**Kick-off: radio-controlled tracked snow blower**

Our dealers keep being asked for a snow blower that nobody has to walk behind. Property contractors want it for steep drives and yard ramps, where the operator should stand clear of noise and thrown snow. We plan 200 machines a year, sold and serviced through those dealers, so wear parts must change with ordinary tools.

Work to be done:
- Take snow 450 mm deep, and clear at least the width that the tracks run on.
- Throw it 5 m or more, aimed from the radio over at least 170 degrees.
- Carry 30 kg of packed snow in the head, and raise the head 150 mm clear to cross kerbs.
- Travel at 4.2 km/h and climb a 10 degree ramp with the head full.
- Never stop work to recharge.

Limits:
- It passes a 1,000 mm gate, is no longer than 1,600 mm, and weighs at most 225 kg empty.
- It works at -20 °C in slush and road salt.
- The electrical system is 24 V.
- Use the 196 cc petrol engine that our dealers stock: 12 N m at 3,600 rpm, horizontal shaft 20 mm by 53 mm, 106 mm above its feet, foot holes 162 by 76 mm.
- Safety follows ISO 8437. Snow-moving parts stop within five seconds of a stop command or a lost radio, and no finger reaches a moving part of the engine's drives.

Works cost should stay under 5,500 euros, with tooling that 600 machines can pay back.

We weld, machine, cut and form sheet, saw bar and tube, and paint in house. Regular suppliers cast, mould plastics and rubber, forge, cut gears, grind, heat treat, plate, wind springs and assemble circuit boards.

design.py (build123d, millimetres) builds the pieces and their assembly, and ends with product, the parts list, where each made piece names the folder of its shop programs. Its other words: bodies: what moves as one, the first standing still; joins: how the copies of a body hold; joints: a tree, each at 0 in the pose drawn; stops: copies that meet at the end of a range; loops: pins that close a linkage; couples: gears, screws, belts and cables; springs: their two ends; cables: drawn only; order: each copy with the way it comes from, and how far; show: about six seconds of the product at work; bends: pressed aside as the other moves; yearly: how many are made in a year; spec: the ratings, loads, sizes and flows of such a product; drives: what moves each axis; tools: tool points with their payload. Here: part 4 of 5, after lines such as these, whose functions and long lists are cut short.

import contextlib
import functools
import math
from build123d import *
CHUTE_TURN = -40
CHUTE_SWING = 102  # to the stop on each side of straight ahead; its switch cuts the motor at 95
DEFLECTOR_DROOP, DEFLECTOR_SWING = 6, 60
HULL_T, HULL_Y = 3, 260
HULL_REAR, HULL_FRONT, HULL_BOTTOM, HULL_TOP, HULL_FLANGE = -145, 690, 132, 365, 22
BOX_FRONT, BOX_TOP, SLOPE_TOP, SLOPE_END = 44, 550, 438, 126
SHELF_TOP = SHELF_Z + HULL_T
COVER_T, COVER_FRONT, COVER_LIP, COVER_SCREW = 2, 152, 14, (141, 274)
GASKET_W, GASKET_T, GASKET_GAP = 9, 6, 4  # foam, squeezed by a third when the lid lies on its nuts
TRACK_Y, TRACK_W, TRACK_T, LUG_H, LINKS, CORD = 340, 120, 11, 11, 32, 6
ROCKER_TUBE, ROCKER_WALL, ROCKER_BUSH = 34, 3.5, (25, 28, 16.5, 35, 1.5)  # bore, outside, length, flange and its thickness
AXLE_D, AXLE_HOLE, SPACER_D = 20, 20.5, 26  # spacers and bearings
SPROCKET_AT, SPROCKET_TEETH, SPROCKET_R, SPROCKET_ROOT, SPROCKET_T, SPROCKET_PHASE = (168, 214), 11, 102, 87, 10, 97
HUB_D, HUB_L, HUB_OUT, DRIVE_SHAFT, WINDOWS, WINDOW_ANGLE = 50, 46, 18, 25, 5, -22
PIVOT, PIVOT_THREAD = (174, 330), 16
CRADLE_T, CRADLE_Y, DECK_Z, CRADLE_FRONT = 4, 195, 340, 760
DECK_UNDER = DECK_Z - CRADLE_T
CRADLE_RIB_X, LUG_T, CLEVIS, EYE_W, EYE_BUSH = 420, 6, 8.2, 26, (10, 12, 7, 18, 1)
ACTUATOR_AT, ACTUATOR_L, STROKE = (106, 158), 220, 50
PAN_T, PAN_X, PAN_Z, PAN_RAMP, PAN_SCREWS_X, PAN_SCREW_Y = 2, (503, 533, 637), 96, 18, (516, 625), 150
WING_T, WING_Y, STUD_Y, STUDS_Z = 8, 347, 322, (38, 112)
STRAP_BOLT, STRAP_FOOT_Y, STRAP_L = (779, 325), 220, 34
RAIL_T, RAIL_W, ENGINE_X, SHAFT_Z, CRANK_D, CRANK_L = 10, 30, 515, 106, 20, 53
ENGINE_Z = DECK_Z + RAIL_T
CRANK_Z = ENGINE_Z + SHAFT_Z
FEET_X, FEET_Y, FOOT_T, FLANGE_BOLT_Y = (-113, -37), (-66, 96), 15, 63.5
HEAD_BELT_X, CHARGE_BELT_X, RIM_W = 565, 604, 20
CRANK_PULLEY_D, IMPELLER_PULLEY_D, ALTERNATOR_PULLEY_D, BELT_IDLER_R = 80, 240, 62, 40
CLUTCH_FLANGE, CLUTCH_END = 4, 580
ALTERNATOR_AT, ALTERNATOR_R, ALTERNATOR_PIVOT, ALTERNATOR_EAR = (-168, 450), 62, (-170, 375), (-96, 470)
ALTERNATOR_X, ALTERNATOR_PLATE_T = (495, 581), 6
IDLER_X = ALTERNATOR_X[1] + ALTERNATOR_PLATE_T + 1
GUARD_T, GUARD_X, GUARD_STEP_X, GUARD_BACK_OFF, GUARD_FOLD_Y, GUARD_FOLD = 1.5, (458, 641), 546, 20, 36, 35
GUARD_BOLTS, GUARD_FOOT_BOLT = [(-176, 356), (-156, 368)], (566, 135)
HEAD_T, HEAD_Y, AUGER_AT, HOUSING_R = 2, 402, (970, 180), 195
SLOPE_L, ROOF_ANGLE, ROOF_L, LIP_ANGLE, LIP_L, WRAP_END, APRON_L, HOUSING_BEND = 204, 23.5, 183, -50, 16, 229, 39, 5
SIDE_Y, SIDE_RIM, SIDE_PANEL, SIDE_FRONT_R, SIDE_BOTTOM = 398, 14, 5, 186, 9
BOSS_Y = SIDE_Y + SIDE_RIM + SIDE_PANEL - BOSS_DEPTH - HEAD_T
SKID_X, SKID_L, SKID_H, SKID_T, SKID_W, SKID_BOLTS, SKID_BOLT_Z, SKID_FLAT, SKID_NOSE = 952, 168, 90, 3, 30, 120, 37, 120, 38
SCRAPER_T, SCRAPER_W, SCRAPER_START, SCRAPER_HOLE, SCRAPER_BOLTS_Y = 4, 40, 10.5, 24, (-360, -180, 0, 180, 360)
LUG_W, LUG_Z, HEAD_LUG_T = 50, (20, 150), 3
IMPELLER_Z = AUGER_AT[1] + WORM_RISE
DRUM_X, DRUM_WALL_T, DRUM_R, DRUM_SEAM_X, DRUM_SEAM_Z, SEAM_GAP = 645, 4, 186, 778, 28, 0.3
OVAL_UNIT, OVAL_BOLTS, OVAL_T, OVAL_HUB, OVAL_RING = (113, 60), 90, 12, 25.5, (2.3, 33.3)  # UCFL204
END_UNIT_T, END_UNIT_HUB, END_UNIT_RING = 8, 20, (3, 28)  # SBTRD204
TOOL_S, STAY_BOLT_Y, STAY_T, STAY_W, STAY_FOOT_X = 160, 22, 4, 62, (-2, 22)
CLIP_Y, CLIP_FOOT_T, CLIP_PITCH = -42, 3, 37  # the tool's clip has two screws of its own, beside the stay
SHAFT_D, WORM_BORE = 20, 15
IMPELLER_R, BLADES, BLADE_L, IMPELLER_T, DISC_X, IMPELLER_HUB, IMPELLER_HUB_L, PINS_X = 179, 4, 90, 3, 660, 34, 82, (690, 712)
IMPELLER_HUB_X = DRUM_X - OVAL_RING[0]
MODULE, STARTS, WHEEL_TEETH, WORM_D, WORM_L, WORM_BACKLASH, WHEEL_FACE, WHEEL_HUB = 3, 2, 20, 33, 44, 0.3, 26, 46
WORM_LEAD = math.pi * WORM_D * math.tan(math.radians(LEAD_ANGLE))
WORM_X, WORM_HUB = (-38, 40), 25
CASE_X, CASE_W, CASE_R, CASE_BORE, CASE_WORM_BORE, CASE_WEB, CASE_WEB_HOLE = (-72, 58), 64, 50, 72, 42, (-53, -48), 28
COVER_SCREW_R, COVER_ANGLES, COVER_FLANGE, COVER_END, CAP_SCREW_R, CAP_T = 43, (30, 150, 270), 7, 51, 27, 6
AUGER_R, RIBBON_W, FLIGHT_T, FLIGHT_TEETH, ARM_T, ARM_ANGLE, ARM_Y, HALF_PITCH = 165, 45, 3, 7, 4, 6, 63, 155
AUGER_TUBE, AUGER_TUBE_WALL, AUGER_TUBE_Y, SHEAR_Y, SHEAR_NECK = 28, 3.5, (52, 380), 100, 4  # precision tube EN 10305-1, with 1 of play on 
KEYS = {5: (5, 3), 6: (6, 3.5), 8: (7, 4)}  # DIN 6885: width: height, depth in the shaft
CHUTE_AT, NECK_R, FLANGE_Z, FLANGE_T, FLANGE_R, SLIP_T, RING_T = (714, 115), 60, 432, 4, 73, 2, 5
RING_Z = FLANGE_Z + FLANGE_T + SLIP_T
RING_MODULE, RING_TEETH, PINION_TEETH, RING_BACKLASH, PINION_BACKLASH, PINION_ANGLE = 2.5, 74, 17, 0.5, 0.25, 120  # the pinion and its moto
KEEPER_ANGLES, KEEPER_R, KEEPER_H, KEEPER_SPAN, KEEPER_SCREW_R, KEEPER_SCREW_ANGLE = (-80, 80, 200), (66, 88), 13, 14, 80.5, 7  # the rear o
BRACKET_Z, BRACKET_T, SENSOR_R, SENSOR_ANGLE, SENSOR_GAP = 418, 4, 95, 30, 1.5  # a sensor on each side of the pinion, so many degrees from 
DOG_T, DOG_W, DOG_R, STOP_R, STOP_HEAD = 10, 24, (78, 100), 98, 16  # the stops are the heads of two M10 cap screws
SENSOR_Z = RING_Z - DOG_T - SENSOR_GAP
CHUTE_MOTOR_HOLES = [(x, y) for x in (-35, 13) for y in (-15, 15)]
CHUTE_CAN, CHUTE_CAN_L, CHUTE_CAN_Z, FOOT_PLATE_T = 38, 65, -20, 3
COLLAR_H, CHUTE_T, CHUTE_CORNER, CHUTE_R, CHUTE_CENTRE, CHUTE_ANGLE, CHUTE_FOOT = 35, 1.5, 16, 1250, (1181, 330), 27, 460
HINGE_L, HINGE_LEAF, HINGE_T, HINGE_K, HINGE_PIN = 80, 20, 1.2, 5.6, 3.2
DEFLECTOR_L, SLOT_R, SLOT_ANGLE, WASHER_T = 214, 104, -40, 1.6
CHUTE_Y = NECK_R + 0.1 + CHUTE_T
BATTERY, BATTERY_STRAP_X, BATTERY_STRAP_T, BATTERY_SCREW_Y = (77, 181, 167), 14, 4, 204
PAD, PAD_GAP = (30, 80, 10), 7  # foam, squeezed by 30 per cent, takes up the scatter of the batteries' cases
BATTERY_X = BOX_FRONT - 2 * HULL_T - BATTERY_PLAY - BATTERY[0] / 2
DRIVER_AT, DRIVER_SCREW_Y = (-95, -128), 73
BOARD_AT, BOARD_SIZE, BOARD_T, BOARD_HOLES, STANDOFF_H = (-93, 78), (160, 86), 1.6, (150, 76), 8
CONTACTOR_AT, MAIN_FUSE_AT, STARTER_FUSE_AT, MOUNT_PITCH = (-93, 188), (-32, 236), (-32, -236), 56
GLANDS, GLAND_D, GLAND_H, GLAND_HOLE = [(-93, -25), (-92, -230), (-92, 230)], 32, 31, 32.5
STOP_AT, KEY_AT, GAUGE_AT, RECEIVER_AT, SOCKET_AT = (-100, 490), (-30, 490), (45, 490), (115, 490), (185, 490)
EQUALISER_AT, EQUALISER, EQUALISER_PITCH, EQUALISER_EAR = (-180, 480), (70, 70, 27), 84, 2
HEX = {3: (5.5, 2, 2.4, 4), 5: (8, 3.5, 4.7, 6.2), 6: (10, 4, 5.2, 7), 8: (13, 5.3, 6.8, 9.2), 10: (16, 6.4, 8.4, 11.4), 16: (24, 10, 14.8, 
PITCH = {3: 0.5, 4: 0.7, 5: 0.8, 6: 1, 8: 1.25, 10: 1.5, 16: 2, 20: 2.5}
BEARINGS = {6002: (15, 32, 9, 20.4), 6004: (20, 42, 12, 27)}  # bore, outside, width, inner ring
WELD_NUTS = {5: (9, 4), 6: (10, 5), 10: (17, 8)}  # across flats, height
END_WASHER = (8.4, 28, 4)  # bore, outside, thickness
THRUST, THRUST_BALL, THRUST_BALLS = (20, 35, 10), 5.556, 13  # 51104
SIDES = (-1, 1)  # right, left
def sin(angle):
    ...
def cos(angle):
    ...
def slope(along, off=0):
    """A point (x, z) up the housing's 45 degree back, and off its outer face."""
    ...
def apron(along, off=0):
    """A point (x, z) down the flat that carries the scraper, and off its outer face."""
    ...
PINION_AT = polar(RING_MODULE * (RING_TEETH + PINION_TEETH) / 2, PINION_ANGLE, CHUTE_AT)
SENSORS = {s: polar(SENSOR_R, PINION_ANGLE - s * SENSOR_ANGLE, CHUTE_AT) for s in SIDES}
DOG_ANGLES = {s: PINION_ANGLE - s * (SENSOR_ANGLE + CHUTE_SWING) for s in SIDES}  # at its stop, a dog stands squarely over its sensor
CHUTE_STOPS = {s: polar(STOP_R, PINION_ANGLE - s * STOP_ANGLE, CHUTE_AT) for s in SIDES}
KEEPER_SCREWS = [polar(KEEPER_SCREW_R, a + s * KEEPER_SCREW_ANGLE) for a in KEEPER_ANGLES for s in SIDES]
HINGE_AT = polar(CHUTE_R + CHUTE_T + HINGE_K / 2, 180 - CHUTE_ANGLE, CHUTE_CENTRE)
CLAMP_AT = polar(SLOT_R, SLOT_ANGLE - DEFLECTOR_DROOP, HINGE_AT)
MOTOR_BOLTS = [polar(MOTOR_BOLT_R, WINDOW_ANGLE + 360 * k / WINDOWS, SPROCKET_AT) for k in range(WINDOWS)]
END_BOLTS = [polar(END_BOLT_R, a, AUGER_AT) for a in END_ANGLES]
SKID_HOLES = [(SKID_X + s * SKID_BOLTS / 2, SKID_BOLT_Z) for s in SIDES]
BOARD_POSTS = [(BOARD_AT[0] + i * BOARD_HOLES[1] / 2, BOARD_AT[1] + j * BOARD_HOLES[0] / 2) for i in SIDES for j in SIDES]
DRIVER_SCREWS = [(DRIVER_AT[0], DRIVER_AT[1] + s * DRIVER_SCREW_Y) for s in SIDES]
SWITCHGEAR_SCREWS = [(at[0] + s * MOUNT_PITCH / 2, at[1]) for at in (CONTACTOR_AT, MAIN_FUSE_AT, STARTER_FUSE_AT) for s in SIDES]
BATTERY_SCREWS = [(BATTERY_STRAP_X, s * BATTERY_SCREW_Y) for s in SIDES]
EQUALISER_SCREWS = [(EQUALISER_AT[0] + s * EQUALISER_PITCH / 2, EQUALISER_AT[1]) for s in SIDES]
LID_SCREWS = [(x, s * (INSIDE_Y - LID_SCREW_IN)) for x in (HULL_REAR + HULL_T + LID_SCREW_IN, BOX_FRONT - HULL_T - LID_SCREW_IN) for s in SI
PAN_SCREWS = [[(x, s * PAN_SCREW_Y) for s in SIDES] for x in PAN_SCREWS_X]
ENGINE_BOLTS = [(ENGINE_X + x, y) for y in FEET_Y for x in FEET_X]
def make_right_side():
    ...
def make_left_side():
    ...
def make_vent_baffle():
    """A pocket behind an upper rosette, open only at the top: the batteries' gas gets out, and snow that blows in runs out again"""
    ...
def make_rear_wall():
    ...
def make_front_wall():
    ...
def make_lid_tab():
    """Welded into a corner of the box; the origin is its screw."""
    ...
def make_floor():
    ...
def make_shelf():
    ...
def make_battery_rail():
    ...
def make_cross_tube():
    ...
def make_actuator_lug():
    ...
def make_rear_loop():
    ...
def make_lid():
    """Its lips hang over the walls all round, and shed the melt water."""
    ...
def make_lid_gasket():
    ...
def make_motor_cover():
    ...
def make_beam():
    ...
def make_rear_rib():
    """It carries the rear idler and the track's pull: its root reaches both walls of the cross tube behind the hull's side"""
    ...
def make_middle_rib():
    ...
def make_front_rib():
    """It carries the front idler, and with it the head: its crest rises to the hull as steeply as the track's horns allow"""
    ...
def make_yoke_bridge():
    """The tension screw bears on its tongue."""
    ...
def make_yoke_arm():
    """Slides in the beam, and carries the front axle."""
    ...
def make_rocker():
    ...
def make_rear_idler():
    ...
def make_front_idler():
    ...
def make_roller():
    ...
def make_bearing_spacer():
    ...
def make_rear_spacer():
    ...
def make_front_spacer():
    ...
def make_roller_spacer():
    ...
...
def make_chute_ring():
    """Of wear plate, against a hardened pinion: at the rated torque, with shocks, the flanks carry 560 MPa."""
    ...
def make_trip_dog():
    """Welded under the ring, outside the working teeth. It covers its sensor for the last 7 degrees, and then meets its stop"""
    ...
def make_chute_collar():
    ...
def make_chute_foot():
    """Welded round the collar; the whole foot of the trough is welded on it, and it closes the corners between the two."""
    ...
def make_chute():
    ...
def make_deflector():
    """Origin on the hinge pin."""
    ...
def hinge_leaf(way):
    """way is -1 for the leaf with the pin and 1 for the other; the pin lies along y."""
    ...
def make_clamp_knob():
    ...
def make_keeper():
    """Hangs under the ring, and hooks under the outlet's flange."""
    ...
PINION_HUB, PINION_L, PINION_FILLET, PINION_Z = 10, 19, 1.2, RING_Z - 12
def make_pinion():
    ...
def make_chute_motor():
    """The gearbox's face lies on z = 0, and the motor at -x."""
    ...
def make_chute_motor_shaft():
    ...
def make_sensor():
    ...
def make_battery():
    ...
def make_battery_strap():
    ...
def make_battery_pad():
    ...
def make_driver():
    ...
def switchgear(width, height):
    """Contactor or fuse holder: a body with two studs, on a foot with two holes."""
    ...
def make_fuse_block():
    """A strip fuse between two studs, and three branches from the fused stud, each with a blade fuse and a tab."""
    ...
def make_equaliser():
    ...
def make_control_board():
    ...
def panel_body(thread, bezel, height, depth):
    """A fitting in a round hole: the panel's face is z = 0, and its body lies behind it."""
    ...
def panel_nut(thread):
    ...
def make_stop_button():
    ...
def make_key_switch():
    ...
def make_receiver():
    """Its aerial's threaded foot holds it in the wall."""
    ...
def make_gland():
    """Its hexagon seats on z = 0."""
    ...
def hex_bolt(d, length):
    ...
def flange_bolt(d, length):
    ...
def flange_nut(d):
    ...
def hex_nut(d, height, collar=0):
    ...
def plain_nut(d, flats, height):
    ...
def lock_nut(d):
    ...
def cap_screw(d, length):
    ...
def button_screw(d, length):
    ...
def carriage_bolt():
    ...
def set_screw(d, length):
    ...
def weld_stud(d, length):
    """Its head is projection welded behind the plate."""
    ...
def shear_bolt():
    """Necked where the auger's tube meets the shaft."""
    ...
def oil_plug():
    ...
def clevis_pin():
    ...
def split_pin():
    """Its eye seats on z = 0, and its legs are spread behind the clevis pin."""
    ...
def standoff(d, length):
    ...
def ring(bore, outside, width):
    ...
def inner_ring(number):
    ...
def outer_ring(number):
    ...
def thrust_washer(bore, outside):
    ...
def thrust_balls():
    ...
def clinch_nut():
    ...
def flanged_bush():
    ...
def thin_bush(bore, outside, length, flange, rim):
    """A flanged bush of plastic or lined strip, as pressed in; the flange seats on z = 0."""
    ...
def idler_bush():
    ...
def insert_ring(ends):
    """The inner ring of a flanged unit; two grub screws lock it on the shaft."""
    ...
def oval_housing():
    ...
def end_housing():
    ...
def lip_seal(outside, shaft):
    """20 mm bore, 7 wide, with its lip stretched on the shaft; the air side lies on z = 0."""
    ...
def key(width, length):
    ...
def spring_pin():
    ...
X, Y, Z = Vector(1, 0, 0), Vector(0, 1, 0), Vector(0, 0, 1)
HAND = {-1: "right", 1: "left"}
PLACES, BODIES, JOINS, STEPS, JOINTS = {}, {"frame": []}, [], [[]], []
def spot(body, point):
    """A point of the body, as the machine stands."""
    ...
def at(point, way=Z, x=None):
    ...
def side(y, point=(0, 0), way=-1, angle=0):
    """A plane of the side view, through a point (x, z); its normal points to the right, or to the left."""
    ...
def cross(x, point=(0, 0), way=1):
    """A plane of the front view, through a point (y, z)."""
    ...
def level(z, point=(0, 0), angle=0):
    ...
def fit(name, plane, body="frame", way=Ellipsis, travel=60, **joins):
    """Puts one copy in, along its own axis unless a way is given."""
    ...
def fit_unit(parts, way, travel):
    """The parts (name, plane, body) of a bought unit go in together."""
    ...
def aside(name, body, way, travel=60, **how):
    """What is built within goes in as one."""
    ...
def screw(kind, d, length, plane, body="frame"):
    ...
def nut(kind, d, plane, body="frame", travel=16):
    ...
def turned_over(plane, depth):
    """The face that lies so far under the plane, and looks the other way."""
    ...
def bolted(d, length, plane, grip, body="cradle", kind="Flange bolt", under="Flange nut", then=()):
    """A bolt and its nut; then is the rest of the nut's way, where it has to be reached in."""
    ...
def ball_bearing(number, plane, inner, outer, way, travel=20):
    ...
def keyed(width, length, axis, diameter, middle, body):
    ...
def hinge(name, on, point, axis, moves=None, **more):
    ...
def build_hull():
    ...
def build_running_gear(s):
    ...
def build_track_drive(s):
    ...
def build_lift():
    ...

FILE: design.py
def build_gear_case():
    x, z = AUGER_AT
    worm_axis = at((x, 0, IMPELLER_Z), DRUM_AXIS.z_dir, DRUM_AXIS.x_dir)
    case = fit("Gear case", side(0, AUGER_AT), "cradle")
    outer, _ = ball_bearing(6004, worm_axis.offset(CASE_WEB[0] - BEARINGS[6004][2]), "impeller", "cradle", -X, 24)
    JOINS.append([outer, case, "press"])
    fit("Worm seal", worm_axis.offset(CASE_X[0]), "cradle", -X, 12, press=case)
    thrust = worm_axis.offset(CASE_WEB[1])
    fit_unit([("Thrust housing washer", thrust, "cradle"), ("Thrust balls", thrust.offset(THRUST[2] / 2), "thrust cage"), ("Thrust shaft washer", turned_over(thrust, -THRUST[2]), "impeller")], X, 115)
    fit("Worm wheel", side(0, AUGER_AT, 1, 90), "auger", travel=70)
    with aside("auger shaft", "cradle", Y, AUGER_END + CASE_W):
        fit("Auger shaft", side(0, AUGER_AT, 1, 90), "auger")
        keyed(6, WHEEL_KEY[0], side(0, AUGER_AT, 1, 90), SHAFT_D, WHEEL_KEY[1], "auger")
    fit("Worm", worm_axis, "impeller", travel=5 * WORM_LEAD + 4)
    STEPS[-1][-1] |= {"lead": -WORM_LEAD, "at": spot("cradle", worm_axis.origin)}
    with aside("worm shaft", "cradle", -X, 135):
        fit("Impeller shaft", DRUM_AXIS, "impeller")
        keyed(5, WORM_KEY[0], DRUM_AXIS, WORM_BORE, WORM_KEY[1], "impeller")
    with aside("gear cap", "cradle", X, 30):
        cap = fit("Gear cap", worm_axis, "cradle")
        outer, _ = ball_bearing(6002, worm_axis.offset(WORM_X[1]), "impeller", "cradle", -X)
        JOINS.append([outer, cap, "press"])
    for u, v in CAP_SCREWS:
        screw("Cap screw", 5, 16, cross(x + CASE_X[1] + CAP_T, (v, IMPELLER_Z + u)), "cradle")
    for s in SIDES:
        middle = side(0, AUGER_AT, s, 90 + 90 * s)
        with aside(f"{HAND[s]} gear cover", "cradle", Y * s, AUGER_END):
            cover = fit("Gear cover", middle, "cradle")
            fit("Flanged bush", turned_over(middle, -COVER_IN), "cradle", travel=25, press=cover)
            fit("Auger seal", turned_over(middle, -COVER_END), "cradle", Y * s, 12, press=cover)
        for u, v in COVER_SCREWS:
            screw("Cap screw", 6, 20, side(s * (CASE_W / 2 + COVER_FLANGE), (x + u, z + v), s), "cradle")
    fit("Oil plug", at((x + PLUG_AT[0], 0, z + PLUG_AT[1]), (-PLUG_WAY[0], 0, -PLUG_WAY[1])), "cradle", travel=12)
    with aside("stay", "cradle", Z):
        stay = fit("Stay", side(0), "cradle")
        fit("Stay web", side(STAY_T / 2), "cradle", X, 100, weld=stay)
    for u in STAY_FOOT_X:
        for s in SIDES:
            screw("Flange bolt", 6, 16, level(STAY_SEAT + STAY_T, (x + u, s * STAY_BOLT_Y)), "cradle")
    for name in ("impeller", "thrust cage"):
        hinge(name, "cradle", worm_axis.origin, X)
    hinge("auger", "cradle", (x, 0, z), Y)


def build_rotor():
    build_gear_case()
    with aside("impeller", "cradle", -X, 180):
        hub = fit("Impeller hub", DRUM_AXIS.offset(IMPELLER_HUB_X), "impeller")
        disc = fit("Impeller disc", DRUM_AXIS.offset(DISC_X), "impeller", -X, weld=hub)
        for k in range(BLADES):
            radial = DRUM_AXIS.x_dir.rotate(Axis.X, 360 * k / BLADES)
            fit("Impeller blade", at((DISC_X + IMPELLER_T, 0, IMPELLER_Z), radial.cross(X), radial).offset(-IMPELLER_T / 2), "impeller", X, 100, weld=[hub, disc])
    for x in PINS_X:
        way = DRUM_AXIS.x_dir.rotate(Axis.X, 45)
        fit("Spring pin", at(Vector(x, 0, IMPELLER_Z) + way * 18, way), "impeller", travel=40, press=hub)
    for s in SIDES:
        axis, name = side(0, AUGER_AT, s, 90), HAND[s].capitalize()
        with aside(f"{HAND[s]} auger", "cradle", Y * s, AUGER_END):
            tube = fit("Auger tube", axis, "auger")
            arms = [fit("Auger arm", axis.offset(ARM_Y + k * HALF_PITCH - ARM_T / 2), "auger", travel=AUGER_END, weld=tube) for k in range(3)]
            for k in range(2):
                for angle in (90, 270):
                    start = side(s * (ARM_Y + k * HALF_PITCH), AUGER_AT, s, angle)
                    fit(f"{name} flight", start, "auger", start.y_dir * s, 200, weld=arms[k:k + 2])
        bolted(6, 40, level(AUGER_AT[1] + AUGER_TUBE / 2, (AUGER_AT[0], s * SHEAR_Y)), AUGER_TUBE, "auger", "Shear bolt", "Lock nut")
        end = side(s * BOSS_Y, AUGER_AT, -s)  # the unit slides along the shaft, and is locked on it once it is bolted to the side
        fit_unit([("End bearing housing", end, "cradle"), ("End bearing ring", end, "auger")], Y * s, 30)


def on_slope(along, y, off):
    x, z = slope(along, off)
    return at((x, y, z), (-1, 0, 1), (1, 0, 1))


def build_head():
    weld = lambda name, plane, way, to, travel=100: fit(name, plane, "cradle", way, travel, weld=to)
    drum_end = cross(DRUM_X, (0, IMPELLER_Z))
    housing = fit("Housing", Plane.XY, "cradle")
    drum = weld("Drum", Plane.XY, -X, housing, 260)
    hood = weld("Drum hood", Plane.XY, Z, [housing, drum])
    with aside("drum wall", "cradle", -X, 100):
        wall = fit("Drum wall", drum_end, "cradle", weld=drum)
        for s in SIDES:
            fit("Weld nut M10", cross(DRUM_X + DRUM_WALL_T, (0, IMPELLER_Z + s * OVAL_BOLTS / 2)), "cradle", travel=10, weld=wall)
    neck = weld("Outlet neck", Plane.XY, Z, drum, 160)
    weld("Chute motor bracket", level(BRACKET_Z), Z, neck)
    weld("Outlet flange", level(FLANGE_Z, CHUTE_AT), Z, neck)
    for s in SIDES:
        cheeks = [weld("Lug cheek", side(s * STUD_Y + y), -X, housing) for y in (LUG_W / 2, HEAD_LUG_T - LUG_W / 2)]
        with aside(f"{HAND[s]} lug", "cradle", -X, 100):
            lug = fit("Lug plate", cross(CRADLE_FRONT, (s * STUD_Y, 0)), "cradle", weld=cheeks)
            for z in STUDS_Z:
                weld("Weld stud", cross(CRADLE_FRONT + LUG_T, (s * STUD_Y, z)), X, lug, 34)
        weld(f"{HAND[s].capitalize()} head side", side(s * SIDE_Y), Y * s, housing)
    inward = Vector(-cos(WRAP_END), 0, -sin(WRAP_END))
    fit("Scraper", at((apron(0, -HEAD_T)[0], 0, apron(0, -HEAD_T)[1]), inward, Y.cross(inward)), "cradle", [inward * 3, Y.cross(inward) * 120])
    for y in SCRAPER_BOLTS_Y:
        bolted(8, 16, at((apron(SCRAPER_HOLE)[0], y, apron(SCRAPER_HOLE)[1]), -inward), HEAD_T + SCRAPER_T, kind="Button screw")
    with aside("rotor", "cradle", X, 640):
        build_rotor()
    # The three bearing units align themselves, and are bolted and locked where the rotor puts them
    unit = at(drum_end.origin, -X, Z)
    fit_unit([("Impeller bearing housing", unit, "cradle"), ("Impeller bearing ring", unit, "impeller")], -X, 100)
    for s in SIDES:
        screw("Flange bolt", 10, 25, cross(DRUM_X - OVAL_T, (0, IMPELLER_Z + s * OVAL_BOLTS / 2), -1), "cradle")
        for point in END_BOLTS:
            bolted(8, 20, side(s * (BOSS_Y + HEAD_T), point, s), HEAD_T + END_UNIT_T, under="Lock nut")
    for s in SIDES:
        bolted(6, 16, on_slope(TOOL_S, s * STAY_BOLT_Y, 0), HEAD_T + STAY_T)  # steel on steel
    fit("Tool clip", on_slope(TOOL_S, CLIP_Y, 0), "cradle")
    for s in SIDES:
        bolted(5, 12, on_slope(TOOL_S + s * CLIP_PITCH / 2, CLIP_Y, CLIP_FOOT_T), CLIP_FOOT_T + HEAD_T, kind="Button screw", under="Lock nut")
    for s in SIDES:
        face, middle = s * (SIDE_Y + SIDE_RIM), (SKID_X, SKID_H / 2)
        with aside(f"{HAND[s]} skid", "cradle", Y * s):
            plate = fit("Skid plate", side(face, middle, s), "cradle")
            for angle in (0, 180):
                weld("Skid runner", side(face, middle, s, angle), side(face, middle, s, angle).y_dir * -1, plate, 40)
        for point in SKID_HOLES:
            bolted(8, 16, side(face - s * HEAD_T, point, -s), HEAD_T + SKID_T)


def mount_head():
    with aside("head", "cradle", X, 260):
        build_head()
    for s in SIDES:
        for z in STUDS_Z:
            nut("Flange nut", 10, cross(CRADLE_FRONT - WING_T, (s * STUD_Y, z), -1), "cradle", 20)
        fit(f"{HAND[s].capitalize()} strap", side(s * CRADLE_Y), "cradle", Z)
        bolted(8, 20, side(s * (CRADLE_Y + CRADLE_T), STRAP_BOLT, s), 2 * CRADLE_T, then=[Z * 45, Y * s * 120])
        bolted(8, 16, on_slope(STRAP_L / 2, s * STRAP_FOOT_Y, CRADLE_T), CRADLE_T + HEAD_T, then=[(100, 0, 100), X * 300])
    fit("Roller spacer", DRUM_AXIS.offset(PULLEY_HUB[1]), "impeller", -X, 80)
    keyed(6, PULLEY_KEY[0], DRUM_AXIS, SHAFT_D, PULLEY_KEY[1], "impeller")
    fit("Impeller pulley", DRUM_AXIS.offset(PULLEY_HUB[0]), "impeller", [X * -(PULLEY_L + 2), Z * -260])
    end = turned_over(DRUM_AXIS, -PULLEY_HUB[0])
    fit("End washer", end, "impeller", travel=12)
    screw("Flange bolt", 8, 20, end.offset(END_WASHER[2]), "impeller")


def build_engine():
    feet, crank = level(ENGINE_Z, (ENGINE_X, 0)), cross(ENGINE_X, (0, CRANK_Z))
    with aside("engine", "cradle", Z, 260):
        fit_unit([(f"Engine {part}", feet, "cradle") for part in ("block", "starter", "cowl", "grip", "tank", "silencer", "air cleaner", "primer")] + [("Crankshaft", crank, "crank")], Z, 0)
        keyed(CRANK_KEY_W, CRANK_KEY[0], crank, CRANK_D, CRANK_KEY[1], "crank")
        fit_unit([("Clutch field", at(crank.origin, X, Z), "cradle"), ("Clutch rotor", crank, "crank")], X, CRANK_L + 5)
        bolts, back = [(s * FLANGE_BOLT_Y, CRANK_Z) for s in SIDES], ENGINE_X + CLUTCH_FLANGE + GUARD_BACK_OFF
        for point in bolts:
            fit("Guard spacer", cross(ENGINE_X + CLUTCH_FLANGE, point), "cradle")
        fit("Guard back", cross(back), "cradle")
        for point in bolts:
            screw("Button screw", 8, 40, cross(back + GUARD_T, point), "cradle")
        end = cross(CLUTCH_END, (0, CRANK_Z))
        fit("Crank pulley", end, "crank", travel=40)
        fit("End washer", end.offset(CRANK_PULLEY_L), "crank", travel=12)
        screw("Flange bolt", 8, 70, end.offset(CRANK_PULLEY_L + END_WASHER[2]), "crank")
    for x, y in ENGINE_BOLTS:  # driven from under the deck
        bolted(8, 40, turned_over(level(DECK_UNDER, (x, y)), 0), CRADLE_T + RAIL_T + FOOT_T, then=[Y * math.copysign(120, y)])
    outer = ALTERNATOR_X[1] + ALTERNATOR_PLATE_T
    lugs = cross(ALTERNATOR_X[1], ALTERNATOR_AT)
    fit_unit([("Alternator", lugs, "cradle"), ("Alternator rotor", lugs, "alternator")], -Y, 130)
    bolted(10, 120, cross(ALTERNATOR_X[0] - ALTERNATOR_PLATE_T, ALTERNATOR_PIVOT, -1), outer - ALTERNATOR_X[0] + ALTERNATOR_PLATE_T, "cradle", "Cap screw", "Lock nut")
    screw("Flange bolt", 8, 16, cross(outer, ALTERNATOR_EAR), "cradle")
    for name, plane in (("crank", crank), ("alternator", lugs)):
        hinge(name, "cradle", plane.origin, X)


def close_belts():
    fit("Head belt", cross(HEAD_BELT_X), "cradle", None)
    fit("Charge belt", cross(CHARGE_BELT_X), "cradle", None)
    with aside("belt guard", "cradle", [Z * 30, Y * -25, Z * 115, Y * -15, Z * 300]):
        guard = fit("Belt guard", cross(0), "cradle")
        front = fit("Guard front", cross(GUARD_X[1] - GUARD_T), "cradle", weld=guard)
        for point in GUARD_BOLTS:
            fit("Clinch nut", cross(GUARD_X[1] - GUARD_T, point, -1), "cradle", travel=8, press=front)
    for point in GUARD_BOLTS:
        screw("Flange bolt", 6, 12, cross(DRUM_X, point), "cradle")
    screw("Flange bolt", 6, 12, level(DECK_Z + GUARD_T, GUARD_FOOT_BOLT), "cradle")
    fit("Belly pan", side(0), "cradle", -Z, 260)
    for z, screws in zip((DECK_UNDER - PAN_T, PAN_Z), PAN_SCREWS):
        for point in screws:
            screw("Flange bolt", 6, 16, turned_over(level(z, point), 0), "cradle")


PINION_PHASE = PINION_ANGLE + 180 + (180 - (CHUTE_TURN - PINION_ANGLE) * RING_TEETH) / PINION_TEETH


def build_chute():
    pin = Vector(HINGE_AT[0], 0, HINGE_AT[1])
    sloped = lambda angle: at(pin, (-sin(angle), 0, cos(angle)), (cos(angle), 0, sin(angle)))
    back, roof = sloped(90 - CHUTE_ANGLE), sloped(-DEFLECTOR_DROOP)
    for point in CHUTE_STOPS.values():
        bolted(10, 20, level(BRACKET_Z + BRACKET_T, point), BRACKET_T, kind="Cap screw", under="Lock nut")
    fit("Slip ring", level(FLANGE_Z + FLANGE_T, CHUTE_AT), "cradle")
    with aside("chute", "chute", Z):
        ring = fit("Chute ring", level(RING_Z), "chute")
        for angle in DOG_ANGLES.values():
            fit("Trip dog", level(RING_Z - DOG_T, angle=angle), "chute", -Z, 20, weld=ring)
        collar = fit("Chute collar", level(RING_Z + RING_T), "chute", weld=ring)
        foot = fit("Chute foot", level(CHUTE_FOOT - FOOT_PLATE_T), "chute", weld=collar)
        chute = fit("Chute", Plane.XY, "chute", -X, 160, weld=[collar, foot])
        leaves = fit_unit([("Chute hinge leaf", back, "chute"), ("Deflector hinge leaf", roof, "deflector")], back.z_dir, 30)
        deflector = fit("Deflector", roof, "deflector", roof.x_dir, 320, weld=leaves[1])
        JOINS.append([leaves[0], chute, "weld"])
        for s in SIDES:
            face = side(s * CHUTE_Y, CLAMP_AT, s, 90)
            fit("Nylon washer", face, "chute", -X, 120)
            fit("Carriage bolt", turned_over(face, CHUTE_T), "chute", travel=24)
            fit("Nylon washer", face.offset(WASHER_T + CHUTE_T), "chute", travel=20)
            fit("Clamp knob" if s < 0 else "Lock nut M8", face.offset(2 * WASHER_T + CHUTE_T), "chute", travel=20)
    for angle in KEEPER_ANGLES:
        fit("Keeper", level(RING_Z, angle=angle), "chute", (cos(angle), sin(angle), 0), 20)
    for point in KEEPER_SCREWS:
        screw("Cap screw", 5, 16, level(RING_Z + RING_T, point), "chute")
    shaft = level(BRACKET_Z, PINION_AT, PINION_PHASE)
    fit_unit([("Chute motor", level(BRACKET_Z, PINION_AT), "cradle"), ("Chute motor shaft", shaft, "pinion")], [Z * -29, Y * 120], 0)
    for u, v in CHUTE_MOTOR_HOLES:
        screw("Button screw", 4, 10, level(BRACKET_Z + BRACKET_T, (PINION_AT[0] + u, PINION_AT[1] + v)), "cradle")
    with aside("pinion", "cradle", Z, 30):
        fit("Pinion", shaft.offset(PINION_Z - BRACKET_Z), "pinion")
        fit("Set screw", at(shaft.from_local_coords((9, 0, PINION_Z - BRACKET_Z + PINION_HUB / 2)), shaft.x_dir), "pinion", travel=8)
    for s, point in SENSORS.items():
        with aside(f"{HAND[s]} chute sensor", "cradle", [Z * -10, (Y if s > 0 else -X) * 50, Z * 100]):
            fit("Chute sensor", level(SENSOR_Z, point), "cradle")
            fit("Thin nut M8x1", turned_over(level(BRACKET_Z, point), 0), "cradle", Z, 14)
    hinge("chute", "cradle", (*CHUTE_AT, RING_Z), Z, range=[s * CHUTE_SWING - CHUTE_TURN for s in SIDES])
    hinge("pinion", "cradle", shaft.origin, Z)
    hinge("deflector", "chute", pin, -Y, range=[0, DEFLECTOR_SWING], holds_by=["Nylon washer-2", deflector])


def build_electrics():
    fit("Motor driver", level(SHELF_TOP, DRIVER_AT), travel=220)
    fit("Contactor", level(SHELF_TOP, CONTACTOR_AT), travel=220)
    for s, point in zip(SIDES, (STARTER_FUSE_AT, MAIN_FUSE_AT)):
        fit("Fuse holder", level(SHELF_TOP, point, 90 - 90 * s), way=[Z * 30, Y * -s * 30, Z * 220])
    for point in DRIVER_SCREWS + SWITCHGEAR_SCREWS:
        screw("Cap screw", 5, 12, level(SHELF_TOP + 3, point))
    for point in BOARD_POSTS:
        fit("Standoff", level(SHELF_TOP, point), travel=8)
    fit("Control board", level(SHELF_TOP + STANDOFF_H, BOARD_AT, 90), travel=220)
    for point in BOARD_POSTS:
        screw("Cap screw", 3, 6, level(SHELF_TOP + STANDOFF_H + BOARD_T, point))
    for name, point, thread in (("Stop button", STOP_AT, 22), ("Key switch", KEY_AT, 22), ("Battery gauge", GAUGE_AT, 28), ("Receiver", RECEIVER_AT, 16), ("Charge socket", SOCKET_AT, 22)):
        fit(name, cross(HULL_REAR, point, -1), travel=50)
        fit(f"Panel nut M{thread}", cross(HULL_REAR + HULL_T, point), travel=48)
    fit("Equaliser", cross(HULL_REAR + HULL_T, EQUALISER_AT), way=[X * 45, Z * 120])
    for point in EQUALISER_SCREWS:
        bolted(5, 12, cross(HULL_REAR, point, -1), HULL_T + EQUALISER_EAR, "frame", "Button screw", "Lock nut", [X * 45, Z * 120])
    for s in SIDES:
        fit("Battery", level(SHELF_TOP, (BATTERY_X, s * BATTERY[1] / 2)), travel=220)
    with aside("battery strap", "frame", Z, 220):
        strap = fit("Battery strap", cross(BATTERY_STRAP_X, (0, SHELF_TOP)))
        for s in SIDES:
            fit("Battery pad", level(SHELF_TOP + BATTERY[2] + PAD_GAP, (BATTERY_STRAP_X, s * BATTERY[1] / 2)), way=-Z, travel=20, glue=strap)
            fit("Battery pad", side(s * (BATTERY[1] + PAD_GAP), (BATTERY_STRAP_X, SHELF_TOP + PAD[1]), s), way=Y * -s, travel=20, glue=strap)
    for point in BATTERY_SCREWS:
        screw("Cap screw", 5, 12, level(SHELF_TOP + BATTERY_STRAP_T, point))
    fit("Motor cover", side(0), way=Z, travel=200)
    for s in SIDES:
        bolted(6, 16, level(HULL_TOP + COVER_T, (COVER_SCREW[0], s * COVER_SCREW[1])), COVER_T + HULL_T, "frame")
    with aside("lid", "frame", Z):
        lid = fit("Lid", level(BOX_TOP))
        fit("Lid gasket", level(BOX_TOP), way=-Z, travel=20, glue=lid)
    for point in LID_SCREWS:
        screw("Flange bolt", 6, 12, level(BOX_TOP + COVER_T, point))


build_hull()
WHEELS = {s: build_running_gear(s) for s in SIDES}
SPROCKETS = {s: build_track_drive(s) for s in SIDES}
build_lift()
mount_head()
build_engine()
close_belts()
build_chute()
fit("Clean-out tool", on_slope(TOOL_S, 0, 0), "cradle", snap="Tool clip-1")
TRACKS = {s: fit("Track", side(s * TRACK_Y), way=None) for s in SIDES}
build_electrics()


def copies(name, piece):
    return [place * piece for place in PLACES[name]]


if __name__ == "__main__":
    assembly = Compound(children=[
        *copies("Right side", make_right_side()),  # Right side
        *copies("Floor", make_floor()),  # Floor
        *copies("Shelf", make_shelf()),  # Shelf
        *copies("Weld nut M5", plain_nut(5, *WELD_NUTS[5])),  # Weld nut M5
        *copies("Cross tube", make_cross_tube()),  # Cross tube
        *copies("Left side", make_left_side()),  # Left side
        *copies("Rear wall", make_rear_wall()),  # Rear wall
        *copies("Weld nut M6", plain_nut(6, *WELD_NUTS[6])),  # Weld nut M6
        *copies("Front wall", make_front_wall()),  # Front wall
        *copies("Vent baffle", make_vent_baffle()),  # Vent baffle
        *copies("Battery rail", make_battery_rail()),  # Battery rail
        *copies("Lid tab", make_lid_tab()),  # Lid tab
        *copies("Actuator lug", make_actuator_lug()),  # Actuator lug
        *copies("Rear loop", make_rear_loop()),  # Rear loop
        *copies("Rear rib", make_rear_rib()),  # Rear rib
        *copies("Middle rib", make_middle_rib()),  # Middle rib
        *copies("Front rib", make_front_rib()),  # Front rib
        *copies("Beam", make_beam()),  # Beam
        *copies("Rocker tube", make_rocker_tube()),  # Rocker tube
        *copies("Rocker bush", thin_bush(*ROCKER_BUSH)),  # Rocker bush
        *copies("Eye bush", thin_bush(*EYE_BUSH)),  # Eye bush
        *copies("Cable gland", make_gland()),  # Cable gland
        *copies("Gland nut", plain_nut(GLAND_D, 36, 4)),  # Gland nut
        *copies("Rear idler", make_rear_idler()),  # Rear idler
        *copies("Bearing 6004 outer ring", outer_ring(6004)),  # Bearing 6004 outer ring
        *copies("Bearing 6004 inner ring", inner_ring(6004)),  # Bearing 6004 inner ring
        *copies("Bearing spacer", make_bearing_spacer()),  # Bearing spacer
        *copies("Rear spacer", make_rear_spacer()),  # Rear spacer
        *copies("Lock nut M20", lock_nut(20)),  # Lock nut M20
        *copies("Hex bolt M10x60", hex_bolt(10, 60)),  # Hex bolt M10x60
        *copies("Hex nut M10", hex_nut(10, HEX[10][2])),  # Hex nut M10
        *copies("Yoke bridge", make_yoke_bridge()),  # Yoke bridge
        *copies("Yoke arm", make_yoke_arm()),  # Yoke arm
        *copies("Front idler", make_front_idler()),  # Front idler
        *copies("Front spacer", make_front_spacer()),  # Front spacer
        *copies("Rocker sleeve", make_rocker_sleeve()),  # Rocker sleeve
        *copies("Rocker", make_rocker()),  # Rocker
        *copies("Hex bolt M20x140", hex_bolt(20, 140)),  # Hex bolt M20x140
        *copies("Hex bolt M20x150", hex_bolt(20, 150)),  # Hex bolt M20x150
        *copies("Roller", make_roller()),  # Roller
        *copies("Roller spacer", make_roller_spacer()),  # Roller spacer
        *copies("Sprocket hub", make_sprocket_hub()),  # Sprocket hub
        *copies("Sprocket", make_sprocket()),  # Sprocket
        *copies("Right drive motor", drive_motor(-1)),  # Right drive motor
        *copies("Right drive shaft", make_drive_shaft()),  # Right drive shaft
        *copies("Key 8x32", key(8, 32)),  # Key 8x32
        *copies("Flange bolt M8x16", flange_bolt(8, 16)),  # Flange bolt M8x16
        *copies("Large washer M16", ring(17, 50, 3)),  # Large washer M16
        *copies("Lock nut M16", lock_nut(16)),  # Lock nut M16

        *copies("Left drive motor", drive_motor(1)),  # Left drive motor
        *copies("Left drive shaft", make_drive_shaft()),  # Left drive shaft
        *copies("Pivot tube", make_pivot_tube()),  # Pivot tube
        *copies("Cradle side", make_cradle_side()),  # Cradle side
        *copies("Deck", make_deck()),  # Deck
        *copies("Lift arm", make_lift_arm()),  # Lift arm
        *copies("Cradle rib", make_cradle_rib()),  # Cradle rib
        *copies("Bulkhead", make_bulkhead()),  # Bulkhead
        *copies("Spring lug", make_spring_lug()),  # Spring lug
        *copies("Guard sill", make_guard_sill()),  # Guard sill
        *copies("Engine rail", make_engine_rail()),  # Engine rail
        *copies("Alternator plate", make_alternator_plate()),  # Alternator plate
        *copies("Alternator foot", make_alternator_foot()),  # Alternator foot
        *copies("Wing", make_wing()),  # Wing
        *copies("Wing brace", make_wing_brace()),  # Wing brace
        *copies("Wing gusset", make_wing_gusset()),  # Wing gusset
        *copies("Flanged bush", flanged_bush()),  # Flanged bush
        *copies("Idler hub", make_idler_hub()),  # Idler hub
        *copies("Idler arm", make_idler_arm()),  # Idler arm
        *copies("Idler bush", idler_bush()),  # Idler bush
        *copies("Idler sleeve", make_idler_sleeve()),  # Idler sleeve
        *copies("Flange bolt M8x30", flange_bolt(8, 30)),  # Flange bolt M8x30
        *copies("Pivot axle", make_pivot_axle()),  # Pivot axle
        *copies("Washer M16", ring(17, 30, 3)),  # Washer M16
        *copies("Thin nut M16", hex_nut(PIVOT_THREAD, 8)),  # Thin nut M16
        *copies("Actuator", make_actuator()),  # Actuator
        *copies("Actuator rod", make_actuator_rod()),  # Actuator rod
        *copies("Clevis pin", clevis_pin()),  # Clevis pin
        *copies("Washer M10", ring(10.5, 20, 2)),  # Washer M10
        *copies("Split pin", split_pin()),  # Split pin
        *copies("Lock nut M10", lock_nut(10)),  # Lock nut M10
        *copies("Engine block", make_engine_block()),  # Engine block
        *copies("Engine starter", make_engine_starter()),  # Engine starter
        *copies("Engine cowl", make_engine_cowl()),  # Engine cowl
        *copies("Engine grip", make_engine_grip()),  # Engine grip
        *copies("Engine tank", make_engine_tank()),  # Engine tank
        *copies("Engine silencer", make_engine_silencer()),  # Engine silencer
        *copies("Engine air cleaner", make_engine_air_cleaner()),  # Engine air cleaner
        *copies("Engine primer", make_engine_primer()),  # Engine primer
        *copies("Crankshaft", make_crankshaft()),  # Crankshaft
        *copies("Key 5x50", key(5, 50)),  # Key 5x50
        *copies("Clutch field", make_clutch_field()),  # Clutch field
        *copies("Clutch rotor", make_clutch_rotor()),  # Clutch rotor
        *copies("Guard spacer", ring(8.4, 14, GUARD_BACK_OFF)),  # Guard spacer
        *copies("Guard back", make_guard_back()),  # Guard back
        *copies("Button screw M8x40", button_screw(8, 40)),  # Button screw M8x40
        *copies("Crank pulley", make_crank_pulley()),  # Crank pulley
        *copies("End washer", ring(*END_WASHER)),  # End washer
        *copies("Flange bolt M8x20", flange_bolt(8, 20)),  # Flange bolt M8x20
        *copies("Flange bolt M8x70", flange_bolt(8, 70)),  # Flange bolt M8x70
        *copies("Flange bolt M8x40", flange_bolt(8, 40)),  # Flange bolt M8x40
        *copies("Belt idler stub", make_belt_idler_stub()),  # Belt idler stub
        *copies("Belt idler", make_belt_idler()),  # Belt idler
        *copies("Flange bolt M10x25", flange_bolt(10, 25)),  # Flange bolt M10x25
        *copies("Alternator", make_alternator()),  # Alternator
        *copies("Alternator rotor", make_alternator_rotor()),  # Alternator rotor
        *copies("Cap screw M10x120", cap_screw(10, 120)),  # Cap screw M10x120
        *copies("Housing", make_housing()),  # Housing
        *copies("Drum", make_drum()),  # Drum
        *copies("Drum hood", make_drum_hood()),  # Drum hood
        *copies("Drum wall", make_drum_wall()),  # Drum wall
        *copies("Weld nut M10", plain_nut(10, *WELD_NUTS[10])),  # Weld nut M10
        *copies("Outlet neck", make_outlet_neck()),  # Outlet neck
        *copies("Chute motor bracket", make_chute_motor_bracket()),  # Chute motor bracket
        *copies("Outlet flange", make_outlet_flange()),  # Outlet flange
        *copies("Lug cheek", make_lug_cheek()),  # Lug cheek
        *copies("Lug plate", make_lug_plate()),  # Lug plate
        *copies("Weld stud", weld_stud(10, 30)),  # Weld stud
        *copies("Right head side", make_right_head_side()),  # Right head side
        *copies("Left head side", make_left_head_side()),  # Left head side
        *copies("Impeller bearing housing", oval_housing()),  # Impeller bearing housing
        *copies("Impeller bearing ring", insert_ring(OVAL_RING)),  # Impeller bearing ring
        *copies("Scraper", make_scraper()),  # Scraper
        *copies("Button screw M8x16", button_screw(8, 16)),  # Button screw M8x16
        *copies("Flange nut M8", flange_nut(8)),  # Flange nut M8
        *copies("Gear case", make_gear_case()),  # Gear case
        *copies("Worm seal", lip_seal(42, SHAFT_D)),  # Worm seal
        *copies("Thrust housing washer", thrust_washer(THRUST[0] + 1, THRUST[1])),  # Thrust housing washer
        *copies("Thrust balls", thrust_balls()),  # Thrust balls
        *copies("Thrust shaft washer", thrust_washer(THRUST[0], THRUST[1] - 0.2)),  # Thrust shaft washer
        *copies("Worm wheel", make_worm_wheel()),  # Worm wheel
        *copies("Auger shaft", make_auger_shaft()),  # Auger shaft
        *copies("Key 6x45", key(6, 45)),  # Key 6x45
        *copies("Worm", make_worm()),  # Worm
        *copies("Impeller shaft", make_impeller_shaft()),  # Impeller shaft
        *copies("Key 5x25", key(5, 25)),  # Key 5x25
        *copies("Gear cap", make_gear_cap()),  # Gear cap
        *copies("Bearing 6002 outer ring", outer_ring(6002)),  # Bearing 6002 outer ring
        *copies("Bearing 6002 inner ring", inner_ring(6002)),  # Bearing 6002 inner ring
        *copies("Cap screw M5x16", cap_screw(5, 16)),  # Cap screw M5x16
        *copies("Gear cover", make_gear_cover()),  # Gear cover
        *copies("Auger seal", lip_seal(35, AUGER_SHAFT_D)),  # Auger seal
        *copies("Cap screw M6x20", cap_screw(6, 20)),  # Cap screw M6x20
        *copies("Oil plug", oil_plug()),  # Oil plug
        *copies("Impeller hub", make_impeller_hub()),  # Impeller hub
        *copies("Impeller disc", make_impeller_disc()),  # Impeller disc
        *copies("Impeller blade", make_impeller_blade()),  # Impeller blade
        *copies("Spring pin", spring_pin()),  # Spring pin
        *copies("Auger tube", make_auger_tube()),  # Auger tube
        *copies("Auger arm", make_auger_arm()),  # Auger arm
        *copies("Right flight", make_right_flight()),  # Right flight
        *copies("Shear bolt M6x40", shear_bolt()),  # Shear bolt M6x40
        *copies("Lock nut M6", lock_nut(6)),  # Lock nut M6
        *copies("End bearing housing", end_housing()),  # End bearing housing
        *copies("End bearing ring", insert_ring(END_UNIT_RING)),  # End bearing ring
        *copies("Left flight", make_left_flight()),  # Left flight
        *copies("Stay", make_stay()),  # Stay
        *copies("Stay web", make_stay_web()),  # Stay web
        *copies("Tool clip", make_tool_clip()),  # Tool clip
        *copies("Flange bolt M6x16", flange_bolt(6, 16)),  # Flange bolt M6x16
        *copies("Flange nut M6", flange_nut(6)),  # Flange nut M6
        *copies("Skid plate", make_skid_plate()),  # Skid plate
        *copies("Skid runner", make_skid_runner()),  # Skid runner
        *copies("Flange nut M10", flange_nut(10)),  # Flange nut M10
        *copies("Right strap", make_right_strap()),  # Right strap
        *copies("Left strap", make_left_strap()),  # Left strap
        *copies("Key 6x28", key(6, 28)),  # Key 6x28
        *copies("Impeller pulley", make_impeller_pulley()),  # Impeller pulley
        *copies("Head belt", belt(HEAD_BELT)),  # Head belt
        *copies("Charge belt", belt(CHARGE_BELT)),  # Charge belt
        *copies("Idler spring", make_idler_spring()),  # Idler spring
        *copies("Belt guard", make_belt_guard()),  # Belt guard
        *copies("Guard front", make_guard_front()),  # Guard front
        *copies("Clinch nut", clinch_nut()),  # Clinch nut
        *copies("Flange bolt M6x12", flange_bolt(6, 12)),  # Flange bolt M6x12
        *copies("Belly pan", make_belly_pan()),  # Belly pan
        *copies("Slip ring", make_slip_ring()),  # Slip ring
        *copies("Chute ring", make_chute_ring()),  # Chute ring
        *copies("Trip dog", make_trip_dog()),  # Trip dog
        *copies("Chute collar", make_chute_collar()),  # Chute collar
        *copies("Chute foot", make_chute_foot()),  # Chute foot
        *copies("Chute", make_chute()),  # Chute
        *copies("Chute hinge leaf", hinge_leaf(-1)),  # Chute hinge leaf
        *copies("Deflector hinge leaf", hinge_leaf(1)),  # Deflector hinge leaf
        *copies("Deflector", make_deflector()),  # Deflector
        *copies("Nylon washer", ring(8.4, 16, WASHER_T)),  # Nylon washer
        *copies("Carriage bolt", carriage_bolt()),  # Carriage bolt
        *copies("Clamp knob", make_clamp_knob()),  # Clamp knob
        *copies("Lock nut M8", lock_nut(8)),  # Lock nut M8
        *copies("Cap screw M10x20", cap_screw(10, 20)),  # Cap screw M10x20
        *copies("Keeper", make_keeper()),  # Keeper
        *copies("Chute motor", make_chute_motor()),  # Chute motor
        *copies("Chute motor shaft", make_chute_motor_shaft()),  # Chute motor shaft
        *copies("Button screw M4x10", button_screw(4, 10)),  # Button screw M4x10
        *copies("Pinion", make_pinion()),  # Pinion
        *copies("Set screw", set_screw(4, 6)),  # Set screw
        *copies("Chute sensor", make_sensor()),  # Chute sensor
        *copies("Thin nut M8x1", hex_nut(8, 4)),  # Thin nut M8x1
        *copies("Clean-out tool", make_clean_out_tool()),  # Clean-out tool
        *copies("Track", make_track()),  # Track
        *copies("Motor driver", make_driver()),  # Motor driver
        *copies("Contactor", switchgear(44, 50)),  # Contactor
        *copies("Fuse holder", make_fuse_block()),  # Fuse holder
        *copies("Cap screw M5x12", cap_screw(5, 12)),  # Cap screw M5x12
        *copies("Standoff", standoff(3, STANDOFF_H)),  # Standoff
        *copies("Control board", make_control_board()),  # Control board
        *copies("Cap screw M3x6", cap_screw(3, 6)),  # Cap screw M3x6
        *copies("Stop button", make_stop_button()),  # Stop button
        *copies("Panel nut M22", panel_nut(22)),  # Panel nut M22
        *copies("Key switch", make_key_switch()),  # Key switch
        *copies("Battery gauge", panel_body(28, 37, 6, 40)),  # Battery gauge
        *copies("Panel nut M28", panel_nut(28)),  # Panel nut M28
        *copies("Receiver", make_receiver()),  # Receiver
        *copies("Panel nut M16", panel_nut(16)),  # Panel nut M16
        *copies("Charge socket", panel_body(22, 29, 8, 35)),  # Charge socket
        *copies("Equaliser", make_equaliser()),  # Equaliser
        *copies("Button screw M5x12", button_screw(5, 12)),  # Button screw M5x12
        *copies("Lock nut M5", lock_nut(5)),  # Lock nut M5
        *copies("Battery pad", make_battery_pad()),  # Battery pad
        *copies("Battery", make_battery()),  # Battery
        *copies("Battery strap", make_battery_strap()),  # Battery strap
        *copies("Motor cover", make_motor_cover()),  # Motor cover
        *copies("Lid", make_lid()),  # Lid
        *copies("Lid gasket", make_lid_gasket()),  # Lid gasket
    ])


# ======== the product
BLACK, GREY, ZINC = "black paint", "#b9bec6 paint", "zinc steel"
PLATE, SHEET, BAR, LIGHT = "mild steel S235", "steel DC01", "steel C45", "aluminium 6061-T6"
MADE = [
    (PLATE, BLACK, "Right side, Left side, Floor, Shelf, Rear wall, Front wall, Battery rail, Battery strap, Lid tab, Cross tube, Actuator lug, Rear loop, Rear rib, Middle rib, Front rib, Rocker tube, Yoke bridge, Yoke arm, Rocker, Sprocket, Sprocket hub, "
                   "Cradle side, Deck, Cradle rib, Lift arm, Bulkhead, Engine rail, Alternator plate, Alternator foot, Spring lug, Guard sill, Idler arm, Idler hub, Wing, Wing brace, Wing gusset, Right strap, Left strap, Stay, Stay web, "
                   "Impeller hub, Impeller disc, Impeller blade, Auger tube, Auger arm, Skid plate, Skid runner, Trip dog, Chute collar, Chute foot"),
    ("structural steel S355", BLACK, "Beam, Pivot tube, Right flight, Left flight"),
    (SHEET, BLACK, "Lid, Motor cover, Belt guard, Guard front, Guard back, Belly pan, Vent baffle, Chute, Deflector"),
    (SHEET, GREY, "Housing, Drum, Drum hood, Outlet neck, Right head side, Left head side"),
    (PLATE, GREY, "Drum wall, Outlet flange, Chute motor bracket, Lug plate, Lug cheek"),
    ("wear steel 450 HB", BLACK, "Scraper, Chute ring"),
    ("acetal (POM)", "black plastic", "Rear idler, Front idler, Roller, Slip ring, Keeper"),
    (PLATE, ZINC, "Bearing spacer, Rear spacer, Front spacer, Roller spacer, Rocker sleeve"),
    (BAR, ZINC, "Idler sleeve, Pivot axle, Impeller shaft, Auger shaft, Pinion"),
    (LIGHT, "aluminium", "Crank pulley, Impeller pulley, Gear case, Gear cover, Gear cap"),
    ("case-hardening steel 16MnCr5", "steel", "Worm"),
    ("spring steel", ZINC, "Idler spring"),
    ("FR4", "green", "Control board"),
]
PIECES = {name: {"folder": name.lower().replace(" ", "_"), "material": material, "finish": finish} for material, finish, names in MADE for name in names.split(", ")}


def thread(d, start, end, male=False, pitch=None):
    return {"male": male, "d": d, "pitch": pitch or PITCH[d], "from": list(start), "to": list(end)}


def axial(d, start, end, male=False, pitch=None):
    return [thread(d, (0, 0, start), (0, 0, end), male, pitch)]


def buy(name, title, grams, finish=ZINC, material="steel", **more):
    PIECES[name] = {"bought": title, "material": material, "finish": finish, "grams": round(grams, 1), **more}


# Cap, button and set screws and plain nuts go in with thread-locking compound.
STANDARDS = {"Hex bolt": "ISO4017", "Hex nut": "ISO4032", "Thin nut": "ISO4035", "Washer": "ISO7089", "Lock nut": "ISO7040", "Cap screw": "ISO4762", "Button screw": "ISO7380"}
for name in PLACES:
    kind, _, size = name.rpartition(" ")
    numbers = [int(n) for n in size.lstrip("M").split("x") if n.isdigit()]
    if kind == "Hex bolt" and numbers[0] == AXLE_D:  # the wheels' bearings sit on the plain shank
        d, length = numbers
        buy(name, f"hexagon bolt with plain shank, ISO 4014 grade A, M{d} x {length}, class 8.8, zinc plated", 0.006 * d * d * (length + 1.7 * d), threads=axial(d, 2 * d + 12 - length, -length, True))
    elif kind in STANDARDS:
        PIECES[name] = {"bought": f"{STANDARDS[kind]} {size}", "finish": ZINC}
    elif kind == "Flange bolt":
        d, length = numbers
        buy(name, f"hex flange bolt M{d} x {length}, class 8.8, zinc plated, DIN 6921, with locking patch", 0.006 * d * d * (length + 2.6 * d), threads=axial(d, 0, -length, True))
    elif kind == "Flange nut":
        d = numbers[0]
        buy(name, f"serrated flange nut M{d}, class 8, zinc plated, DIN 6923", 0.012 * d ** 3, threads=axial(d, 0, d))
    elif kind == "Weld nut":
        d = numbers[0]
        buy(name, f"hexagon weld nut DIN 929 M{d}, plain steel", 0.012 * d ** 3, BLACK, threads=axial(d, 0, WELD_NUTS[d][1]))
    elif kind == "Key" and numbers:
        width, length = numbers
        buy(name, f"parallel key DIN6885 A {width} x {KEYS[width][0]} x {length}, steel C45", 0.0075 * width * KEYS[width][0] * length, "steel")
    elif size == "ring" and name.startswith("Bearing 6004"):  # the wheels run in slush and road salt
        buy(name, "sealed ball bearing 6004-2RS, 20 x 42 x 12", 47 if "outer" in name else 22, "steel", "bearing steel 100Cr6")
    elif size == "ring" and name.startswith("Bearing"):
        PIECES[name] = {"bought": "BEARING " + name.split()[1]}
PIECES |= {"Clinch nut": {"bought": "CLINCH M6"}, "Nylon washer": {"bought": "NYLON M8", "finish": "black plastic"}, "Set screw": {"bought": "ISO4026 M4x6"}}

buy("End washer", "hardened shaft end washer 8.4 x 28 x 4", 17)
buy("Large washer M16", "large washer ISO7093 M16, 17 x 50 x 3", 41)
# Each shear bolt parts at 2 x 12.6 mm2 x 240 MPa x 10 mm = 60 N m. Both together put 3.9 kN on the wheel: 105 MPa in the roots of the teeth that share it, and 125 MPa on the keyway
buy("Shear bolt M6x40", f"shear bolt M6 x 40, class 4.6, grooved to {SHEAR_NECK}, hex head, zinc plated", 10, threads=axial(6, -AUGER_TUBE + 1, -40, True))
buy("Worm wheel", f"throated worm wheel, bronze CuSn12, module {MODULE}, {WHEEL_TEETH} teeth, for a two-start left-hand worm of {WORM_D}, bore 20 H7 with keyway", 780, "bronze", "phosphor bronze")
buy("Oil plug", "taper screw plug DIN 906 M10 x 1, hexagon socket 5", 4, threads=axial(10, 0, -8, True, 1))
buy("Weld stud", "projection weld bolt DIN 34817 M10 x 30, class 8.8", 28, threads=axial(10, -3, -30, True))
buy("Clevis pin", "clevis pin ISO2341 B 10 x 35, 3.2 mm cross hole, zinc-plated", 29)
buy("Split pin", "split pin DIN 94, 3.2 x 20, zinc plated", 1.4, set=True)
buy("Guard spacer", f"round steel spacer 8.4 x 14 x {GUARD_BACK_OFF}, zinc plated", 15)
buy("Eye bush", "flanged composite bush 10 x 12 x 7, flange 18", 2.9)
buy("Rocker bush", "flanged plain bush 25 x 28 x 16.5, flange 35, self-lubricating plastic", 4, "dark grey plastic", "PA6")
buy("Idler bush", "sintered bronze bush 12 x 16 x 20", 12, "bronze", "sintered bronze")
for name, title, grams in (("Impeller bearing", "self-aligning two-bolt flanged bearing unit UCFL204, bore 20, hole centres 90", 388), ("End bearing", "self-aligning three-bolt flanged bearing unit SBTRD204, bore 20, bolt circle 71", 280)):
    buy(f"{name} housing", title, grams, BLACK, "cast iron")
    buy(f"{name} ring", title, 70, "steel", "bearing steel 100Cr6")
buy("Carriage bolt", "carriage bolt M8 x 20, short square neck, zinc plated", 13, threads=axial(8, -CHUTE_T, -20, True))
buy("Spring pin", "slotted spring pin DIN 1481 6 x 36", 5, "blackened steel")
buy("Standoff", "hex standoff M3 x 8, male-female", 1.5, "brass", "brass", threads=axial(3, 0, -5, True) + axial(3, STANDOFF_H, STANDOFF_H - 6))
buy("Flanged bush", "flanged sintered bush 20 x 26 x 20, flange 32 x 3", 34, "bronze", "sintered bronze")
buy("Worm seal", "rotary shaft seal 20 x 42 x 7, type A, nbr", 12, "black rubber", "rubber NBR")
buy("Auger seal", "rotary shaft seal 20 x 35 x 7, type A, nbr", 8, "black rubber", "rubber NBR")
for name, grams in (("Thrust housing washer", 14.4), ("Thrust balls", 9.8), ("Thrust shaft washer", 14.8)):
    buy(name, "thrust ball bearing 51104, 20 x 35 x 10", grams, "steel", "bearing steel 100Cr6")
buy("Cable gland", "cable gland M32 x 1.5, nylon, with a split insert for up to five cables", 30, "black plastic", "PA6", threads=axial(GLAND_D, 0, -8, True, 1.5))
buy("Gland nut", "gland locknut M32 x 1.5, brass", 11, "nickel", "brass", threads=axial(GLAND_D, 0, 4, pitch=1.5))
buy("Lid gasket", f"self-adhesive EPDM foam sealing strip {GASKET_W} x {GASKET_T}, closed cell, butted into a frame", 12, "black rubber", "foam")
buy("Battery pad", "self-adhesive EPDM foam pad 80 x 30 x 10", 3, "black rubber", "foam")
buy("Track", f"rubber track on steel cords, {TRACK_W} wide, pitch 53, {LINKS} links", 5200, "#2b2b2d rubber", "rubber", flexible=True)
buy("Head belt", "V-belt A, 13 x 8, aramid cord, inside length 975", 110, "black rubber", "rubber", flexible=True)
buy("Charge belt", "cogged V-belt AX, 13 x 8, inside length 535", 60, "black rubber", "rubber", flexible=True)
for s, hand in HAND.items():
    title = f"brushless worm gear motor 24 V 600 W, 25 to 1, 120 rpm, 36 N m, with Hall sensors and spring brake, sealed to IP66 and coated against salt, {hand}-hand"
    flange = [(x - SPROCKET_AT[0], -s * (z - SPROCKET_AT[1])) for x, z in MOTOR_BOLTS]
    buy(f"{hand.capitalize()} drive motor", title, 7400, "dark grey paint", "aluminium", threads=[thread(8, (*p, 0), (*p, -16)) for p in flange])
    buy(f"{hand.capitalize()} drive shaft", title, 620, "steel", threads=axial(16, HUB_Z + HUB_L - 1, HUB_Z + HUB_L + 27, True))
title = f"linear actuator 24 V 120 W, 6000 N, stroke {STROKE}, 6 mm/s, self-locking screw, with end switches, position potentiometer and a slotted fork, sealed to IP66 and coated against salt"
buy("Actuator", title, 2300, "aluminium", "aluminium")
buy("Actuator rod", title, 400, "stainless steel", "stainless steel")
title = "petrol engine 196 cc 4.8 kW, horizontal shaft 20, recoil and 12 V electric start"
buy("Engine block", title, 10400, "aluminium", "aluminium", threads=[thread(8, (0, s * FLANGE_BOLT_Y, SHAFT_Z), (-16, s * FLANGE_BOLT_Y, SHAFT_Z)) for s in SIDES])
buy("Crankshaft", title, 370, "steel", threads=axial(8, CRANK_L, CRANK_L - 25))
for part, grams, finish, material in (("starter", 1300, "aluminium", "aluminium"), ("cowl", 2900, BLACK, "steel"), ("grip", 60, "black plastic", "PA6"), ("tank", 1200, BLACK, "steel"),
                                      ("silencer", 1100, BLACK, "steel"), ("air cleaner", 450, "black plastic", "PP"), ("primer", 15, "red plastic", "rubber")):
    buy(f"Engine {part}", title, grams, finish, material)
title = "electromagnetic clutch with brake 24 V 45 W, 40 N m, bore 20, pulley 80 section A"
buy("Clutch field", title, 1000)
buy("Clutch rotor", title, 1400)
title = "self-exciting alternator 28 V 1800 W with regulator and pulley"
ear = (ALTERNATOR_EAR[0] - ALTERNATOR_AT[0], ALTERNATOR_EAR[1] - ALTERNATOR_AT[1])
buy("Alternator", title, 4200, "aluminium", "aluminium", threads=[thread(8, (*ear, 0), (*ear, -14))])
buy("Alternator rotor", title, 500)
title = f"flat belt idler {2 * BELT_IDLER_R} x 18 on a sealed ball bearing, with stub M10"
buy("Belt idler stub", title, 90, threads=axial(10, IDLER_X - HEAD_BELT_X, IDLER_X - HEAD_BELT_X - 22))
buy("Belt idler", title, 230)
title = "worm gear motor 24 V 30 W, 20 rpm, 4 N m, self-locking, D shaft 8"
buy("Chute motor", title, 480, "aluminium", "zinc", threads=[thread(4, (*p, 0), (*p, -7)) for p in CHUTE_MOTOR_HOLES])
buy("Chute motor shaft", title, 25, "steel")
buy("Chute sensor", "inductive proximity sensor M8 x 1, 24 V, PNP, normally closed, 200 mA, range 3 mm, IP67", 18, "nickel", "brass", threads=axial(8, 0, -30, True, 1))
for name in ("Chute hinge leaf", "Deflector hinge leaf"):
    buy(name, f"weld-on butt hinge {HINGE_L} x 40 x 1.2, steel", 20, BLACK)
buy("Clamp knob", "wing knob M8 with brass insert", 22, "black plastic", "PA6", threads=axial(8, 0, 20))
buy("Clean-out tool", "chute clean-out tool, 330 long", 170, "#8d9196 plastic", "PP")
buy("Tool clip", "spring clip for a 20 mm handle", 12, "black plastic", "PA6")
buy("Battery", "sealed AGM starter battery 12 V 20 Ah, for charging from an alternator, with lifting strap, 181 x 77 x 167", 5900, "black plastic", "ABS")
buy("Motor driver", "two-channel brushless motor driver 24 V, 2 x 30 A, 60 A peak, with brake outputs", 520, "aluminium", "aluminium")
buy("Contactor", "contactor 24 V 100 A, coil 7 W", 300, "black plastic", "PA6")
buy("Fuse holder", "fuse block 32 V with cover: 80 A strip fuse and three blade-fused branches to 15 A", 110, "black plastic", "PA6")
buy("Equaliser", "battery equaliser for 2 x 12 V in series, 5 A, potted", 230, "black plastic", "ABS")
for name, title, size, grams, finish in (("Stop button", "emergency stop switch 22 mm, 2 NC, 24 V 5 A", 22, 60, "red plastic"), ("Key switch", "key switch 22 mm, 24 V 10 A", 22, 70, "chrome"),
                                         ("Battery gauge", "battery gauge 24 V 0.3 W, 28 mm", 28, 30, "black plastic"), ("Receiver", "radio receiver 2.4 GHz 5 V 0.3 W, i-BUS, with aerial, panel mount", 16, 25, "black plastic"),
                                         ("Charge socket", "charging socket 24 V 10 A, 2 poles, 22 mm, with cap", 22, 30, "black plastic")):
    buy(name, title, grams, finish, "PA6", threads=axial(size, 0, -14, True, 1))
    buy(f"Panel nut M{size}", f"panel nut M{size} x 1", 3, "black plastic", "PA6", threads=axial(size, 0, 6, pitch=1))
PIECES["Pivot axle"]["threads"] = [thread(PIVOT_THREAD, (0, 0, s * PIVOT_AXLE_Y), (0, 0, s * (HULL_Y + 3)), True) for s in SIDES]
